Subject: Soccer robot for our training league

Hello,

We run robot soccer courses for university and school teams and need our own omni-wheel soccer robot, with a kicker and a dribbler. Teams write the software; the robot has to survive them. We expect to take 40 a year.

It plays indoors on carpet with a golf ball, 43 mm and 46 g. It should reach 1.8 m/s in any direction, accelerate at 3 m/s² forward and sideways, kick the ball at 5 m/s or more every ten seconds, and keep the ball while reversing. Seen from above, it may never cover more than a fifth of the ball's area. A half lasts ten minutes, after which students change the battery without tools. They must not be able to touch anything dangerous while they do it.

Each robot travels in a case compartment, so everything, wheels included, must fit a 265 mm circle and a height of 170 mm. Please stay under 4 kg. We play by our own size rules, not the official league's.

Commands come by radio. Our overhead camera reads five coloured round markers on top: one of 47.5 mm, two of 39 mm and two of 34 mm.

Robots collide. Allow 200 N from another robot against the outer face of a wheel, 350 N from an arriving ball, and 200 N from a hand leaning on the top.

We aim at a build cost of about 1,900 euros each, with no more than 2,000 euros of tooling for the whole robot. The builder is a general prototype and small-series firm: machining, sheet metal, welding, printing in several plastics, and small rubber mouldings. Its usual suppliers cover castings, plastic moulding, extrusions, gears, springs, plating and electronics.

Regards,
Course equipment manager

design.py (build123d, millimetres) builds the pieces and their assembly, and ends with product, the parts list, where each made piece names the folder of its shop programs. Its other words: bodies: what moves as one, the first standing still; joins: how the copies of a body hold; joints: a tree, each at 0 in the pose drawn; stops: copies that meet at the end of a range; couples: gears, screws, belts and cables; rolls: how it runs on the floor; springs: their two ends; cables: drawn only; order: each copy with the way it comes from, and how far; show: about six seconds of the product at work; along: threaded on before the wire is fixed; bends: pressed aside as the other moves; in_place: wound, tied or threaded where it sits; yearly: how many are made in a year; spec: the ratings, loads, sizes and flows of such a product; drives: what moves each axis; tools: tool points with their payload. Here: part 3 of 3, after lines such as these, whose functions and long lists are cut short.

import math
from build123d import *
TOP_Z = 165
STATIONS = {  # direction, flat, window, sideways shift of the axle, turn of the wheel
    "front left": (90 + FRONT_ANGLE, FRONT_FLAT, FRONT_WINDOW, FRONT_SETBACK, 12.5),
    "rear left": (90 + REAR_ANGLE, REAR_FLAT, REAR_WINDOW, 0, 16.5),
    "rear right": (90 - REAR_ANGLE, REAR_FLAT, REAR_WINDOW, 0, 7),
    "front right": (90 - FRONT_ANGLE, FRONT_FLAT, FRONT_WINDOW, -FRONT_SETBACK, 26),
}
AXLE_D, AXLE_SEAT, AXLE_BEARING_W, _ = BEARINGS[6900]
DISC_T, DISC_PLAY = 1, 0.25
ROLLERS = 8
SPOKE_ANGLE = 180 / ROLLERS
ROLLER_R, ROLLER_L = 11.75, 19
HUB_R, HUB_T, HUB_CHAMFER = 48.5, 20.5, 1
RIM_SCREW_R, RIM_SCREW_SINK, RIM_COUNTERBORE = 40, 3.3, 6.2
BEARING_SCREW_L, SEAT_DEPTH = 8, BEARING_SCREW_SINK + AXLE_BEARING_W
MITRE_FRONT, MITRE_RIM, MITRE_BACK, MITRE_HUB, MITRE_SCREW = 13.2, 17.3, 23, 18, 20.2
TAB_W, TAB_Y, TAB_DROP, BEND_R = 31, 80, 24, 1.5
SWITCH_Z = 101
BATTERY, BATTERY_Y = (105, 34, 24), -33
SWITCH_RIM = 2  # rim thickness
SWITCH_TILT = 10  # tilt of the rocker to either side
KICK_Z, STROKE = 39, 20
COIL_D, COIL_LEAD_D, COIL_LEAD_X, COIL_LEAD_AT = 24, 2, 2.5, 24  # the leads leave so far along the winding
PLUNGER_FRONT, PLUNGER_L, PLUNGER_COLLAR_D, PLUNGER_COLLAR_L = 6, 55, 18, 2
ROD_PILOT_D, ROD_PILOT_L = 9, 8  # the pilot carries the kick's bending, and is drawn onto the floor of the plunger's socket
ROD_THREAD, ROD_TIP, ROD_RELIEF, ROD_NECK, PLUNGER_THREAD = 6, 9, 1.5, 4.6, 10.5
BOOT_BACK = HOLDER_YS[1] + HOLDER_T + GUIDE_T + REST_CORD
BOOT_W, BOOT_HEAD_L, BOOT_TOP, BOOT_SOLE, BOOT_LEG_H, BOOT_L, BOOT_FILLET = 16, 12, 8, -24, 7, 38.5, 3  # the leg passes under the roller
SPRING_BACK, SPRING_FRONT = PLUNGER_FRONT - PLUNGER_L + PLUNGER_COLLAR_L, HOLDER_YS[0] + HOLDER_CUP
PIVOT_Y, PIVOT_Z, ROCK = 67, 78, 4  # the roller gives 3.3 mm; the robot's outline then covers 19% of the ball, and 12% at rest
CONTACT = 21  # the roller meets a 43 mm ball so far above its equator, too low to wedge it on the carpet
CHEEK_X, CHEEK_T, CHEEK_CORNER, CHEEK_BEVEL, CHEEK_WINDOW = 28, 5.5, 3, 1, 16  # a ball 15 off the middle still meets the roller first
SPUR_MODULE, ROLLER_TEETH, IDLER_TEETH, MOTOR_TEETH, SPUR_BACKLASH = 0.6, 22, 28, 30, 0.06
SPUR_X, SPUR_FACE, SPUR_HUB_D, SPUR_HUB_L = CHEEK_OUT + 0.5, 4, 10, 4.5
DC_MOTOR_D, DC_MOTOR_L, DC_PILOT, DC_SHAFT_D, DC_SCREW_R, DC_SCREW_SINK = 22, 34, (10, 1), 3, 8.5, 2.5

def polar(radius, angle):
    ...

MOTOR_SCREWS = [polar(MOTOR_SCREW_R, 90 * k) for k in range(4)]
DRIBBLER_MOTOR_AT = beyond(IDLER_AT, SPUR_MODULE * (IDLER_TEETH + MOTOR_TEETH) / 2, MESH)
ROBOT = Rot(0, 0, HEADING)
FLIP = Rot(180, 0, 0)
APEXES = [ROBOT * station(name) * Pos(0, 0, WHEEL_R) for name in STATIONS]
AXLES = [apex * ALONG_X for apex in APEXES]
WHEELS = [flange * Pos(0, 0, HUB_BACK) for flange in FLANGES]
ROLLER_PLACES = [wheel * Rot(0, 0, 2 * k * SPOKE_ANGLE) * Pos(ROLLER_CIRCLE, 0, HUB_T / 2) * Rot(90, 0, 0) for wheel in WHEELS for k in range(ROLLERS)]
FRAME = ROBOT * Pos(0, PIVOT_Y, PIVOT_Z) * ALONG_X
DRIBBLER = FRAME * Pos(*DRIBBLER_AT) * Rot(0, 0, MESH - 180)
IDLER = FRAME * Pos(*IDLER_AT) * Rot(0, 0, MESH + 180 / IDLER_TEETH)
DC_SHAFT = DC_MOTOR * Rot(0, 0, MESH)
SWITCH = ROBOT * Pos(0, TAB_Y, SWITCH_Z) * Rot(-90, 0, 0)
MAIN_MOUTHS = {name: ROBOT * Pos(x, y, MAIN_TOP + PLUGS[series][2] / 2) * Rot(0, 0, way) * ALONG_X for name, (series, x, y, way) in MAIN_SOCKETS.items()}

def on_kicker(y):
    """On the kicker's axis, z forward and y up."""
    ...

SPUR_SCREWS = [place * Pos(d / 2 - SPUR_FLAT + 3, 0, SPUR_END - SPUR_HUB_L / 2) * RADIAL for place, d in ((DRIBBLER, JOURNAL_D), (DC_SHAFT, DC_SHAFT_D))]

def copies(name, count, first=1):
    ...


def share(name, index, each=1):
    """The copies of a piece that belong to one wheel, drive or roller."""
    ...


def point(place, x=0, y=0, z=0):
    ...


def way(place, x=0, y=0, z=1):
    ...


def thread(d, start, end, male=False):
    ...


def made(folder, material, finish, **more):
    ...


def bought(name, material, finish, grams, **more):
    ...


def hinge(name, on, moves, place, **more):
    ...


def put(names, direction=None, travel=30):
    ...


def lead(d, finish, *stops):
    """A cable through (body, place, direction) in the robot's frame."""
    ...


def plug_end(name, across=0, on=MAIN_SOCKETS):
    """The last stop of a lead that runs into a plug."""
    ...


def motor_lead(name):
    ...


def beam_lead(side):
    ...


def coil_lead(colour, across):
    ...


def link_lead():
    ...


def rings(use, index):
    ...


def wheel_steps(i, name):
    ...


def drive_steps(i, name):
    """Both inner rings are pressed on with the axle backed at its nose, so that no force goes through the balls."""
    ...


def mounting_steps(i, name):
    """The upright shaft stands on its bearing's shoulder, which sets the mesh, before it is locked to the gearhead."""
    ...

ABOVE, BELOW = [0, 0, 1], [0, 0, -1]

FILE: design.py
FORWARD, BACKWARD, RIGHT, LEFT = way(ROBOT, 0, 1, 0), way(ROBOT, 0, -1, 0), way(ROBOT, 1, 0, 0), way(ROBOT, -1, 0, 0)
DRIVES = list(enumerate(STATIONS))
RUN = 250
ALL_ROLLERS = range(len(ROLLER_PLACES))
WHEEL_MOTOR = "brushless flat motor 43 mm, 12 V 30 W 2.3 A, Hall sensors, with planetary gearhead 38 mm 8:1"
DC_MOTOR_NAME = "coreless DC motor 22 x 34, 12 V 15 W 1.5 A, 9000 rpm"
OPEN_BEARING = "open ball bearing 6900 N, 10 x 22 x 6, with snap-ring groove"
ROCKER_SWITCH = "rectangular rocker switch 21 x 15, cut-out 19.2 x 13, 1-pole, 10 A"
ALUMINIUM, HARD_ALUMINIUM, ACETAL, STEEL = "aluminium 6061-T6", "aluminium 7075-T6", "acetal (POM)", "free-cutting steel 11SMnPb30"
STAINLESS, BRASS = "stainless steel 303", "brass C360"
BLUE, RED, NYLON = "#1c58b8 plastic", "#a80808 plastic", "white plastic"
MAIN_PLUGS = [(f"Motor socket-{i + 1}", f"Motor plug-{i + 1}", name) for i, name in DRIVES] + [
    (f"{piece} socket-1", f"{piece} plug-1", name) for piece, name in (("Battery", "battery"), ("Switch", "switch"), ("Dribbler", "dribbler"), ("Link", "link"), ("Beam", "beam"))]
KICKER_PLUGS = [("Link socket-2", "Link plug-2", "link"), ("Coil socket-1", "Coil plug-1", "coil")]


def roller_turns(travel):
    """What the rollers take up when the robot drives straight ahead: the share of the way along each axle."""
    return {f"roller {i * ROLLERS + k + 1}": round(-math.degrees(travel * math.sin(math.radians(STATIONS[name][0])) / ROLLER_R)) for i, name in DRIVES for k in range(ROLLERS)}


product = {
    "name": "Omni-wheel soccer robot",
    "yearly": 40,
    "pieces": {
        "Base plate": made("base_plate", ALUMINIUM, "#c8935f anodised aluminium"),
        "Shell": made("shell", "PA12", "black plastic"),
        "Team disc": made("team_disc", "acrylic", "#a8a838 plastic"),
        "Green front disc": made("front_disc", "acrylic", "#289830 plastic"),
        "Red front disc": made("front_disc", "acrylic", RED),
        "Rear disc": made("rear_disc", "acrylic", RED),
        "Hub": made("hub", ACETAL, BLUE),
        "Hub cover": made("hub_cover", ACETAL, BLUE),
        "Roller tyre": made("roller_tyre", "rubber NR", "black rubber"),
        "Roller core": made("roller_core", "PA6", "black plastic"),
        "Wheel axle": made("wheel_axle", HARD_ALUMINIUM, "grey anodised aluminium"),
        "Gear carrier": made("gear_carrier", HARD_ALUMINIUM, "aluminium"),
        "Gear spacer": made("gear_spacer", ALUMINIUM, "aluminium"),
        "Drive shaft": made("drive_shaft", STEEL, "blackened steel"),
        "Rear holder": made("rear_holder", ALUMINIUM, "aluminium"),
        "Front holder": made("front_holder", ALUMINIUM, "aluminium"),
        "Bobbin": made("bobbin", ACETAL, "white plastic"),
        "Plunger": made("plunger", STEEL, "zinc steel", threads=[thread(ROD_THREAD, (0, 0, PLUNGER_L - ROD_PILOT_L), (0, 0, PLUNGER_L - ROD_PILOT_L - PLUNGER_THREAD))]),
        "Kick rod": made("kick_rod", HARD_ALUMINIUM, "aluminium", threads=[thread(ROD_THREAD, (0, 0, -ROD_TIP), (0, 0, -ROD_RELIEF), True)]),
        "Return spring": made("return_spring", "spring steel", "steel"),
        "Boot": made("boot", HARD_ALUMINIUM, "aluminium"),
        "Left cheek": made("left_cheek", ALUMINIUM, "aluminium"),
        "Right cheek": made("right_cheek", ALUMINIUM, "aluminium"),
        "Bridge": made("bridge", ALUMINIUM, "aluminium"),
        "Pivot post": made("pivot_post", ALUMINIUM, "aluminium"),
        "Pivot axle": made("pivot_axle", STAINLESS, "stainless steel"),
        "Dribbler shaft": made("dribbler_shaft", HARD_ALUMINIUM, "aluminium"),
        "Dribbler roller": made("dribbler_roller", "silicone", "#d8c040 rubber"),
        "Dribbler pinion": made("dribbler_pinion", BRASS, "brass"),
        "Dribbler gear": made("dribbler_gear", BRASS, "brass"),
        "Idler gear": made("idler_gear", ACETAL, "white plastic"),
        "Idler stud": made("idler_stud", STAINLESS, "stainless steel"),
        "Gear guard": made("gear_guard", "PA12", "black plastic"),
        "Deck post": made("deck_post", ALUMINIUM, "aluminium"),
        "Deck": made("deck", "aluminium 5052-H32", "aluminium"),
        "Kicker skirt": made("kicker_skirt", "polycarbonate", "clear"),
        "Battery mat": made("battery_mat", "rubber EPDM", "black rubber"),
        "Main board": made("main_board", "FR4", "green plastic"),
        "Kicker board": made("kicker_board", "FR4", "green plastic"),
        "Wheel motor": bought(WHEEL_MOTOR, "steel", "steel", 145, threads=[thread(3, (x, y, 0), (x, y, 6)) for x, y in MOTOR_SCREWS]),
        "Wheel motor shaft": bought(WHEEL_MOTOR, "steel", "steel", 5),
        "Mitre gear": bought("stock mitre gear, module 1.25, 25 teeth, bore 10, steel", "steel C45", "steel", 26,
                             threads=[thread(3, (MITRE_HUB / 2, 0, MITRE_SCREW), (AXLE_D / 2, 0, MITRE_SCREW))]),
        "Wheel bearing outer ring": bought(OPEN_BEARING, "bearing steel 100Cr6", "steel", 4.5),
        "Wheel bearing inner ring": bought(OPEN_BEARING, "bearing steel 100Cr6", "steel", 4.5),
        **{f"{use} bearing {ring} ring": {"bought": f"BEARING {number}"} for ring in ("inner", "outer")
           for use, number in (("Axle", 6900), ("Tail", 688), ("Foot", 686), ("Dribbler", 695), ("Idler", 684))},
        "Bearing screw": bought("flanged button head screw M4 x 8, steel 10.9", "steel", "blackened steel", 1.4, threads=[thread(4, (0, 0, 0), (0, 0, -BEARING_SCREW_L), True)]),
        "Roller bush": bought("flanged plain bush 3 x 4.5 x 5, flange 7.5, plastic", "filled pa6 with solid lubricant", "light grey plastic", 0.09),
        "Guide bush": bought("flanged plain bush 10 x 12 x 5, flange 18, plastic", "filled pa6 with solid lubricant", "light grey plastic", 0.45),
        "Pivot bush": bought("flanged plain bush 6 x 8 x 8, flange 12, plastic", "filled pa6 with solid lubricant", "light grey plastic", 0.35),
        "Kicker coil": bought("enamelled copper wire 0.56 mm, wound to a solenoid coil of 350 turns, 1.5 ohm, 200 V pulse", "copper", "copper", 47),
        "Coil wrap": bought("polyester insulating tape 27 wide, 4 kV, wound 0.5 thick", "PET", "yellow plastic", 1.4, flexible=True),
        "Kick buffer": bought("polyurethane rubber tube 15 x 18, 95 Shore A, cut 15 long", "polyurethane rubber", "#d8a030 rubber", 1.4),
        "Rest ring": {"bought": "ORING 10x3"},
        "Stop pin": bought("hardened dowel pin ISO 8734 3 m6 x 10, 60 HRC", "bearing steel 100Cr6", "steel", 0.55),
        "Damping block": bought("microcellular polyurethane foam strip 5 x 9, 500 kg/m3, cut 9.5 long", "polyurethane foam", "black rubber", 0.21),
        "Dribbler motor": bought(DC_MOTOR_NAME, "steel", "steel", 60, threads=[thread(2, (*polar(DC_SCREW_R, 120 * k), 0), (*polar(DC_SCREW_R, 120 * k), -3.5)) for k in range(3)]),
        "Dribbler motor shaft": bought(DC_MOTOR_NAME, "steel", "steel", 1.3),
        "Beam emitter": bought("infrared LED 3 mm, 940 nm, 20 mA", "epoxy", "clear", 0.15),
        "Beam receiver": bought("phototransistor 3 mm, 940 nm", "epoxy", "black plastic", 0.15),
        "Main switch": bought(ROCKER_SWITCH, "pa66", "black plastic", 3),
        "Main switch rocker": bought(ROCKER_SWITCH, "pa66", "red plastic", 1),
        "Kick capacitor": bought("snap-in electrolytic capacitor 1800 uF 250 V, 30 x 60", "aluminium", "#182848 plastic", 60),
        "Battery": bought("lithium polymer battery pack 3S 11.1 V 2200 mAh, 105 x 34 x 24, with protection board and thermistor", "lithium polymer", "#3868b0 plastic", 175),
        "Battery strap": bought("hook-and-loop strap 10 x 200", "nylon webbing", "black fabric", 1, flexible=True),
        **{f"{place} tie": bought("cable tie 2.5 x 100, nylon, 80 N", "pa66", NYLON, 0.15, flexible=True) for place in ("Deck", "Post")},
        **{f"{use} {half}": bought(f"{series} {half}, {rating}", "pa66", "yellow plastic" if use == "Battery" else NYLON, grams) for half in ("socket", "plug")
           for use, series, rating, grams in (("Motor", "JST XH 8-way", "3 A", 0.9), ("Link", "JST XH 5-way", "3 A", 0.6), ("Beam", "JST XH 3-way", "3 A", 0.4),
                                              ("Dribbler", "JST XH 2-way", "3 A", 0.3), ("Switch", "JST VH 2-way", "10 A", 0.8), ("Battery", "XT30", "15 A", 1.2))},
        "Coil socket": bought("XT30 female socket, 500 V, 15 A continuous", "pa66", "yellow plastic", 1.2),
        "Coil plug": bought("XT30 male plug, 500 V, 15 A continuous", "pa66", "yellow plastic", 1.2),
        **{name: {"bought": standard} for name, standard in {
            "Roller pin": "ISO2338 3x28", "Carrier dowel": "ISO2338 3x10", "Bridge dowel": "ISO2338 3x10", "Shell pin": "ISO2338 6x14",
            "Rim screw": "ISO4762 M3x16", "Rim nut": "ISO10511 M3", "Flange screw": "ISO4762 M2x20",
            "Gear set screw": "ISO4026 M3x4", "Socket set screw": "ISO4026 M2x2.5", "Spur set screw": "ISO4026 M2.5x3", "Motor screw": "ISO10642 M3x8",
            "Carrier screw": "ISO10642 M3x16", "Pivot post screw": "ISO10642 M3x16", "Holder screw": "ISO10642 M3x10", "Pivot screw": "ISO10642 M3x10",
            "Boot screw": "ISO10642 M4x12", "Post screw": "ISO10642 M4x20", "Deck screw": "ISO7380 M4x10", "Front deck screw": "ISO7380 M3x8",
            "Board screw": "ISO7380 M3x6", "Guard screw": "ISO7380 M3x6", "Bridge screw": "ISO10642 M3x12", "Dribbler motor screw": "ISO4762 M2x6",
            "Shell magnet": "MAGNET 6x3", "Tall standoff": "STANDOFF M3x18", "Short standoff": "STANDOFF M3x10"}.items()},
    },
    "bodies": {
        "chassis": ["Base plate-1"],
        **{f"{name} wheel": [copy for piece, each in (
            ("Hub", 1), ("Hub cover", 1), ("Wheel axle", 1), ("Gear spacer", 1), ("Mitre gear", 1), ("Gear set screw", 1),
            ("Wheel bearing outer ring", 1), ("Wheel bearing inner ring", 1), ("Axle bearing inner ring", 1), ("Tail bearing inner ring", 1),
            ("Roller pin", ROLLERS), ("Rim screw", ROLLERS), ("Rim nut", ROLLERS), ("Flange screw", ROLLERS)) for copy in share(piece, i, each)] for i, name in DRIVES},
        **{f"{name} shaft": [f"{piece}-{i + 1}" for piece in ("Drive shaft", "Wheel motor shaft", "Foot bearing inner ring")]
           + [*share("Socket set screw", i, 2), f"Mitre gear-{i + 5}", f"Gear set screw-{i + 5}"] for i, name in DRIVES},
        **{f"roller {n + 1}": share("Roller tyre", n) + share("Roller core", n) + share("Roller bush", n, 2) for n in ALL_ROLLERS},
        "kicker": ["Plunger-1", "Kick rod-1", "Boot-1", "Boot screw-1", "Rest ring-1"],
        "dribbler frame": ["Left cheek-1", "Right cheek-1", "Bridge-1", "Pivot axle-1", "Dribbler motor-1", "Beam emitter-1", "Beam receiver-1", "Gear guard-1",
                           "Idler stud-1", "Idler bearing inner ring-1", *copies("Bridge dowel", 4), *copies("Dribbler motor screw", 3),
                           *[copy for piece in ("Bridge screw", "Pivot screw", "Stop pin", "Guard screw", "Dribbler bearing outer ring") for copy in copies(piece, 2)]],
        "dribbler": ["Dribbler shaft-1", "Dribbler roller-1", "Dribbler pinion-1", "Spur set screw-1", *copies("Dribbler bearing inner ring", 2)],
        "dribbler idler": ["Idler gear-1", "Idler bearing outer ring-1"],
        "dribbler rotor": ["Dribbler motor shaft-1", "Dribbler gear-1", "Spur set screw-2"],
        "rocker": ["Main switch rocker-1"],
    },

    "joins": [
        *[[disc, "Shell-1", "glue"] for disc in ("Team disc-1", "Green front disc-1", "Red front disc-1", *copies("Rear disc", 2))],
        *[join for n in (1, 2, 3) for join in (
            [f"Shell pin-{n}", "Base plate-1", "press"], [f"Shell magnet-{n}", "Shell-1", "glue"], [f"Shell magnet-{n}", f"Shell pin-{n}", "magnet"])],
        *[[f"Roller tyre-{n + 1}", f"Roller core-{n + 1}", "overmould"] for n in ALL_ROLLERS],
        *[[bush, f"Roller core-{n + 1}", "press"] for n in ALL_ROLLERS for bush in share("Roller bush", n, 2)],
        *[[f"{piece}-{i + 1}", f"{host}-{i + 1}", "press"] for i, _ in DRIVES for piece, host in (
            ("Wheel bearing outer ring", "Hub cover"), ("Axle bearing inner ring", "Wheel axle"), ("Tail bearing inner ring", "Wheel axle"), ("Foot bearing inner ring", "Drive shaft"))],
        *[[f"Wheel bearing outer ring-{i + 1}", f"Hub cover-{i + 1}", "snap"] for i, _ in DRIVES],
        *[[dowel, "Base plate-1", "press"] for dowel in copies("Carrier dowel", 4)],
        ["Kicker coil-1", "Bobbin-1", "linked"], ["Coil wrap-1", "Kicker coil-1", "glue"], ["Guide bush-1", "Front holder-1", "press"],
        ["Kick buffer-1", "Rear holder-1", "glue"], ["Boot-1", "Kick rod-1", "press"],
        *[[block, "Base plate-1", "glue"] for block in copies("Damping block", 2)],
        *[[dowel, "Bridge-1", "press"] for dowel in copies("Bridge dowel", 4)],
        *[[f"Pivot bush-{n}", f"Pivot post-{n}", "press"] for n in (1, 2)],
        ["Stop pin-1", "Left cheek-1", "press"], ["Stop pin-2", "Right cheek-1", "press"], ["Idler stud-1", "Right cheek-1", "press"],
        ["Idler bearing inner ring-1", "Idler stud-1", "press"], ["Idler bearing outer ring-1", "Idler gear-1", "press"],
        *[[ring, "Dribbler shaft-1", "press"] for ring in copies("Dribbler bearing inner ring", 2)],
        ["Dribbler roller-1", "Dribbler shaft-1", "overmould"],
        ["Beam emitter-1", "Left cheek-1", "glue"], ["Beam receiver-1", "Right cheek-1", "glue"],
        *[[standoff, "Deck-1", "press"] for standoff in copies("Tall standoff", 4) + copies("Short standoff", 4)],  # self-clinching: the sheet flows into their groove
        ["Battery mat-1", "Deck-1", "glue"], ["Main switch-1", "Deck-1", "snap"],
        ["Kicker skirt-1", "Deck-1", "glue"],  # a bead of silicone round its foot
        *[["Kick capacitor-1", "Kicker board-1", join] for join in ("solder", "glue")],  # silicone under the can takes the knocks
        *[[socket, "Main board-1", "solder"] for socket, _, _ in MAIN_PLUGS], *[[socket, "Kicker board-1", "solder"] for socket, _, _ in KICKER_PLUGS],
        *[[plug, socket, "press"] for socket, plug, _ in MAIN_PLUGS + KICKER_PLUGS],  # held by their contacts and latches
        *[[strap, held, "tie"] for strap in copies("Battery strap", 2) for held in ("Battery-1", "Deck-1")],  # closed by hook and loop
        *[[tie, "Deck-1", "tie"] for tie in copies("Deck tie", 2)], *[[f"Post tie-{n}", f"Pivot post-{n}", "tie"] for n in (1, 2)],
    ],
    "joints": [
        *[hinge(f"{name} wheel", "chassis", f"{name} wheel", WHEELS[i] * Pos(0, 0, HUB_T / 2)) for i, name in DRIVES],
        *[hinge(f"{name} shaft", "chassis", f"{name} shaft", APEXES[i]) for i, name in DRIVES],
        *[hinge(f"roller {i * ROLLERS + k + 1}", f"{name} wheel", f"roller {i * ROLLERS + k + 1}", ROLLER_PLACES[i * ROLLERS + k]) for i, name in DRIVES for k in range(ROLLERS)],
        {"name": "kick", "type": "slide", "on": "chassis", "moves": "kicker", "at": point(on_kicker(PLUNGER_FRONT)), "axis": FORWARD, "range": [0, STROKE]},
        hinge("dribbler rock", "chassis", "dribbler frame", FRAME * FLIP, range=[0, ROCK]),
        hinge("dribbler", "dribbler frame", "dribbler", DRIBBLER),
        hinge("dribbler idler", "dribbler frame", "dribbler idler", IDLER * Pos(0, 0, SPUR_X)),
        hinge("dribbler rotor", "dribbler frame", "dribbler rotor", DC_SHAFT * Pos(0, 0, CHEEK_X)),
        hinge("main switch", "chassis", "rocker", SWITCH * Pos(0, 0, SWITCH_RIM / 2) * Rot(-90, 0, 0), range=[0, 2 * SWITCH_TILT], holds_by=["Main switch rocker-1", "Main switch-1"]),
    ],
    "stops": [
        {"joint": "kick", "at": 0, "between": ["Rest ring-1", "Guide bush-1"]}, {"joint": "kick", "at": STROKE, "between": ["Plunger-1", "Kick buffer-1"]},
        *[{"joint": "dribbler rock", "at": end, "between": ["Stop pin-1", "Pivot post-1"]} for end in (0, ROCK)],
    ],
    "couples": [
        *[{"follows": f"{name} shaft", "drive": f"{name} wheel", "ratio": 1, "between": [f"Mitre gear-{i + 5}", f"Mitre gear-{i + 1}"]} for i, name in DRIVES],
        {"follows": "dribbler idler", "drive": "dribbler", "ratio": -ROLLER_TEETH / IDLER_TEETH, "between": ["Idler gear-1", "Dribbler pinion-1"]},
        {"follows": "dribbler rotor", "drive": "dribbler idler", "ratio": -IDLER_TEETH / MOTOR_TEETH, "between": ["Dribbler gear-1", "Idler gear-1"]},
    ],
    "springs": [{"copy": "Return spring-1", "from": ["kicker", point(on_kicker(SPRING_BACK))], "to": ["chassis", point(on_kicker(SPRING_FRONT))]}],
    "bends": [["Damping block-1", "Left cheek-1"], ["Damping block-2", "Right cheek-1"]],
    "drives": [
        # 55 mN m at 2,900 rpm from the motor, times 8, less the gears' losses, gives the peak; half of it is the running torque.
        *[{"joint": f"{name} wheel", "by": [f"Wheel motor-{i + 1}", f"Wheel motor shaft-{i + 1}"], "rated": 0.2, "peak": 0.4, "speed": 2100} for i, name in DRIVES],
        {"joint": "kick", "by": ["Kicker coil-1", "Plunger-1"], "rated": 60, "peak": 150, "speed": 5400},
        # 16 mN m from the motor, and 21 at the driver's limit of 2 A, through the step-up of the spur gears.
        {"joint": "dribbler", "by": ["Dribbler motor-1", "Dribbler motor shaft-1"], "rated": 0.011, "peak": 0.014, "speed": 61000},
    ],
    "tools": [{"on": "Dribbler roller-1", "at": point(DRIBBLER), "payload_kg": 0.046}],
    # It travels any way and turns on the spot
    "rolls": {"along": FORWARD, "wheels": [[f"{name} wheel", *share("Roller tyre", i, ROLLERS)] for i, name in DRIVES]},
    # Rails
    #   VBAT   11.1 V, 8 A running and 12.7 A for the 0.3 s of a run-up: battery, XT30, 15 A fuse F1 and the MOSFET Q1, which starts softly;
    #     the main switch carries only Q1's gate current, and cuts every drive
    #   +5V    0.6 A: step-down converter U2 on the main board, for the Hall sensors and U3
    #   +3V3   0.4 A: regulator U3, for the controller and radio U1, the gyro U9 and the ball beam
    #   HV     200 V, 1,800 uF: step-up charger on the kicker board, fed 1.5 A through the link cable, its own fuse and a MOSFET that CHARGE holds on.
    #     When CHARGE falls (switch off, battery out, reset, radio silent) or HV passes 220 V, the charger stops and Q3 dumps the store: under 60 V in 3.3 s.
    #     A neon lamp at the board's front edge glows while it is charged, and U1 reads its voltage
    # Loads and sensors
    #   wheel motors and their Hall sensors: MCT8316Z U4 to U7 (8 A peak) and inputs of U1, one eight-core lead each to J3 to J6;
    #     each driver commutates from the Hall sensors, limits its current to 2.3 A cycle by cycle, and is woken or reset by a line of its own
    #   dribbler motor, 1.5 A: DRV8871 U8, two-core lead to J7
    #   ball beam: lit whenever +3V3 is up; R5 and an analogue input of U1, two two-core leads to J8;
    #     the lock U10, a comparator and a gate, passes the kick signal only while the beam is broken
    #   kicker coil, 90 A at the peak of a 5 ms pulse, one in 10 s on average (1.5 A rms): IGBT Q2 on the kicker board,
    #     fired through U10, J9, a one-shot that ends every pulse after 7 ms and takes no other for 0.5 s, and an optocoupler; two wires to its XT30 J2
    "cables": [
        *[motor_lead(name) for name in STATIONS],
        *[lead(2.2, colour, ("chassis", (BATTERY[0] / 2, BATTERY_Y + 6 + across, 136), (1, 0, 0)), ("chassis", (70 - across, -16, 136), (0, 1, 0)), plug_end("battery", -across))
          for colour, across in (("red rubber", 2.5), ("black rubber", -2.5))],
        *[lead(1.5, "red rubber", ("chassis", (tab, TAB_Y - 20, SWITCH_Z), (0, -1, 0)), ("chassis", (tab, 52, 93), (0, 0, -1)), ("chassis", (2 + tab, 63, 84.5), (0.2, 1, 0)),
               ("chassis", (11 + tab / 2, 75.5, 86), (1, 0.4, 0.3)), ("chassis", (20 + tab / 2, 78.5, 102), (0, 0, 1)), ("chassis", (18 + tab / 2, 78.5, 128), (0, 0, 1)),
               plug_end("switch", across)) for tab, across in ((0, 2), (7, -2))],
        lead(2, "black rubber", ("dribbler frame", (CHEEK_X - DC_MOTOR_L, PIVOT_Y + DRIBBLER_MOTOR_AT[0], PIVOT_Z + DRIBBLER_MOTOR_AT[1]), (-1, 0, 0)),
             ("dribbler frame", (-15, 69, 67), (0, 0.6, 1)), ("dribbler frame", (-6, 74.5, 75), (1, 0.1, 0)), ("chassis", (17, 76, 78), (1, 0.1, 0.3)),
             ("chassis", (28.5, 77.5, 95), (0, 0, 1)), ("chassis", (28, 77, 129), (0, 0, 1)), plug_end("dribbler")),
        beam_lead(-1), beam_lead(1), link_lead(), coil_lead("orange rubber", COIL_LEAD_X), coil_lead("brown rubber", -COIL_LEAD_X),
    ],
    # For service, the shell lifts off by hand and uncovers battery and plugs, and a wheel comes off by its flange screws.
    # The deck lifts off with boards and battery, its two front screws taking a ball-end key.
    "order": [
        *[step for i, name in DRIVES for step in wheel_steps(i, name) + drive_steps(i, name)],
        {"group": "boot", "steps": [put(["Boot-1"]), put(["Kick rod-1"], BACKWARD), put(["Boot screw-1"], FORWARD, 45), put(["Rest ring-1"], BACKWARD, 60)]},
        {"group": "front holder", "steps": [put(["Front holder-1"]), put(["Guide bush-1"], FORWARD)]},
        {"group": "kicker", "steps": [
            put(["Bobbin-1"]), *[{"put": [wound], "in_place": "wound"} for wound in ("Kicker coil-1", "Coil wrap-1")], put(["Rear holder-1"], BACKWARD),
            put(["Kick buffer-1"], BACKWARD), put(["@front holder"], FORWARD), put(["@boot"], FORWARD, 60), put(["Return spring-1"], BACKWARD), put(["Plunger-1"], BACKWARD, 70)]},
        {"group": "dribbler bar", "steps": [
            put(["Dribbler shaft-1"]), put(["Dribbler roller-1"], LEFT, 70),  # the roller is moulded on the primed shaft
            put(rings("Dribbler", 0), LEFT), put(rings("Dribbler", 1), RIGHT)]},
        {"group": "bridge", "steps": [put(["Bridge-1"]), put(copies("Bridge dowel", 2), LEFT), put(copies("Bridge dowel", 2, 3), RIGHT)]},
        *[{"group": f"post {n}", "steps": [put([f"Pivot post-{n}"]), put([f"Pivot bush-{n}"], side)]} for n, side in ((1, LEFT), (2, RIGHT))],
        {"group": "idler", "steps": [put(["Idler gear-1"]), put(rings("Idler", 0), LEFT)]},
        {"group": "left side", "steps": [put(["Left cheek-1"]), put(["Stop pin-1"], RIGHT), put(["Beam emitter-1"], LEFT)]},
        {"group": "dribbler", "steps": [
            put(["Right cheek-1"]), put(["Stop pin-2"], LEFT), put(["Idler stud-1"], RIGHT), put(["Beam receiver-1"], RIGHT),
            put(["Dribbler motor-1", "Dribbler motor shaft-1"], LEFT), put(copies("Dribbler motor screw", 3), RIGHT),
            put(["@bridge"], LEFT), put(["Bridge screw-2"], RIGHT), put(["Pivot axle-1"], LEFT), put(["Pivot screw-2"], RIGHT),
            put(["@post 2"], LEFT, 70), put(["@post 1"], LEFT), put(["@dribbler bar"], LEFT, 80), put(["@left side"], LEFT), put(["Bridge screw-1", "Pivot screw-1"], LEFT),
            put(["Dribbler pinion-1"], RIGHT), put(["Spur set screw-1"], way(SPUR_SCREWS[0])), put(["Dribbler gear-1"], RIGHT), put(["Spur set screw-2"], way(SPUR_SCREWS[1])),
            put(["@idler"], RIGHT), put(["Gear guard-1"], RIGHT), put(copies("Guard screw", 2), RIGHT)]},
        {"group": "deck", "steps": [
            put(["Deck-1"]), put(copies("Tall standoff", 4) + copies("Short standoff", 4), BELOW), put(["Main switch-1", "Main switch rocker-1"], FORWARD),
            put(["Battery mat-1"], ABOVE), put(["Battery-1"], ABOVE), {"put": copies("Battery strap", 2), "in_place": "tied"}]},
        {"group": "kicker board", "steps": [put(["Kicker board-1"]), put(["Kick capacitor-1", *[socket for socket, _, _ in KICKER_PLUGS]], BELOW)]},
        {"group": "main board", "steps": [put(["Main board-1"]), put([socket for socket, _, _ in MAIN_PLUGS], ABOVE)]},
        {"group": "shell", "steps": [
            put(["Shell-1"]), put(copies("Shell magnet", 3), BELOW), put(["Team disc-1", "Green front disc-1", "Red front disc-1", *copies("Rear disc", 2)], ABOVE)]},
        put(["Base plate-1"]),
        put(copies("Carrier dowel", 4) + copies("Shell pin", 3), ABOVE), put(copies("Damping block", 2), FORWARD),
        put(["@kicker"], ABOVE, 40), put(copies("Holder screw", 4), BELOW),
        *[step for i, name in DRIVES for step in mounting_steps(i, name)],
        put(["@dribbler"], FORWARD, 60), put(copies("Pivot post screw", 4), BELOW),
        put(copies("Deck post", 3), ABOVE, 90), put(copies("Post screw", 3), BELOW),
        put(["@deck"], ABOVE, 40), put(copies("Deck screw", 3) + copies("Front deck screw", 2), ABOVE),
        put(["@kicker board"], ABOVE, 85), put(copies("Board screw", 4), ABOVE), put(["Kicker skirt-1"], ABOVE), put([plug for _, plug, _ in KICKER_PLUGS], FORWARD, 20),
        put(["@main board"], ABOVE), put(copies("Board screw", 4, 5), ABOVE),
        *[put([plug], way(MAIN_MOUTHS[name]), 15) for _, plug, name in MAIN_PLUGS],
        {"put": copies("Deck tie", 2) + copies("Post tie", 2), "in_place": "tied"},
        *[step for i, name in DRIVES for step in (put([f"@{name} wheel"], way(AXLES[i])), put(share("Flange screw", i, ROLLERS), way(AXLES[i])))],
        put(["@shell"], ABOVE, 125),
    ],
    "show": [
        {"move": {"main switch": 2 * SWITCH_TILT}, "seconds": 0.4},
        {"move": {"roll": RUN, **roller_turns(RUN), "dribbler": 1440}, "seconds": 2},
        {"move": {"dribbler rock": ROCK, "dribbler": 2160}, "seconds": 0.6},
        {"move": {"kick": STROKE, "dribbler rock": 0}, "seconds": 0.3},
        {"move": {"kick": 0}, "seconds": 0.6},
        {"move": {"roll": 0, **roller_turns(0)}, "seconds": 2},
    ],
    "spec": {"grams": 3600, "size": [None, None, TOP_Z], "volts": 11.1, "loads": [
        {"on": "Hub cover-2", "newtons": 200, "way": way(AXLES[1], z=-1), "at": point(WHEELS[1], *polar(RIM_SCREW_R, 7 * SPOKE_ANGLE), HUB_T)},  # another robot runs into a wheel
        {"on": "Dribbler shaft-1", "newtons": 350, "way": way(ROBOT, 0, *polar(1, 180 - CONTACT)), "at": point(DRIBBLER)},  # a pass arrives
        {"on": "Boot-1", "newtons": 650, "way": BACKWARD, "at": point(ROBOT, 0, BOOT_BACK + BOOT_L, KICK_Z + BOOT_SOLE + BOOT_LEG_H / 2)},  # the ball is struck, for under 1 ms
        {"on": "Shell-1", "newtons": 200, "way": BELOW, "at": point(ROBOT, 0, 0, TOP_Z - DISC_T)}]},  # a hand leans on the lid
}
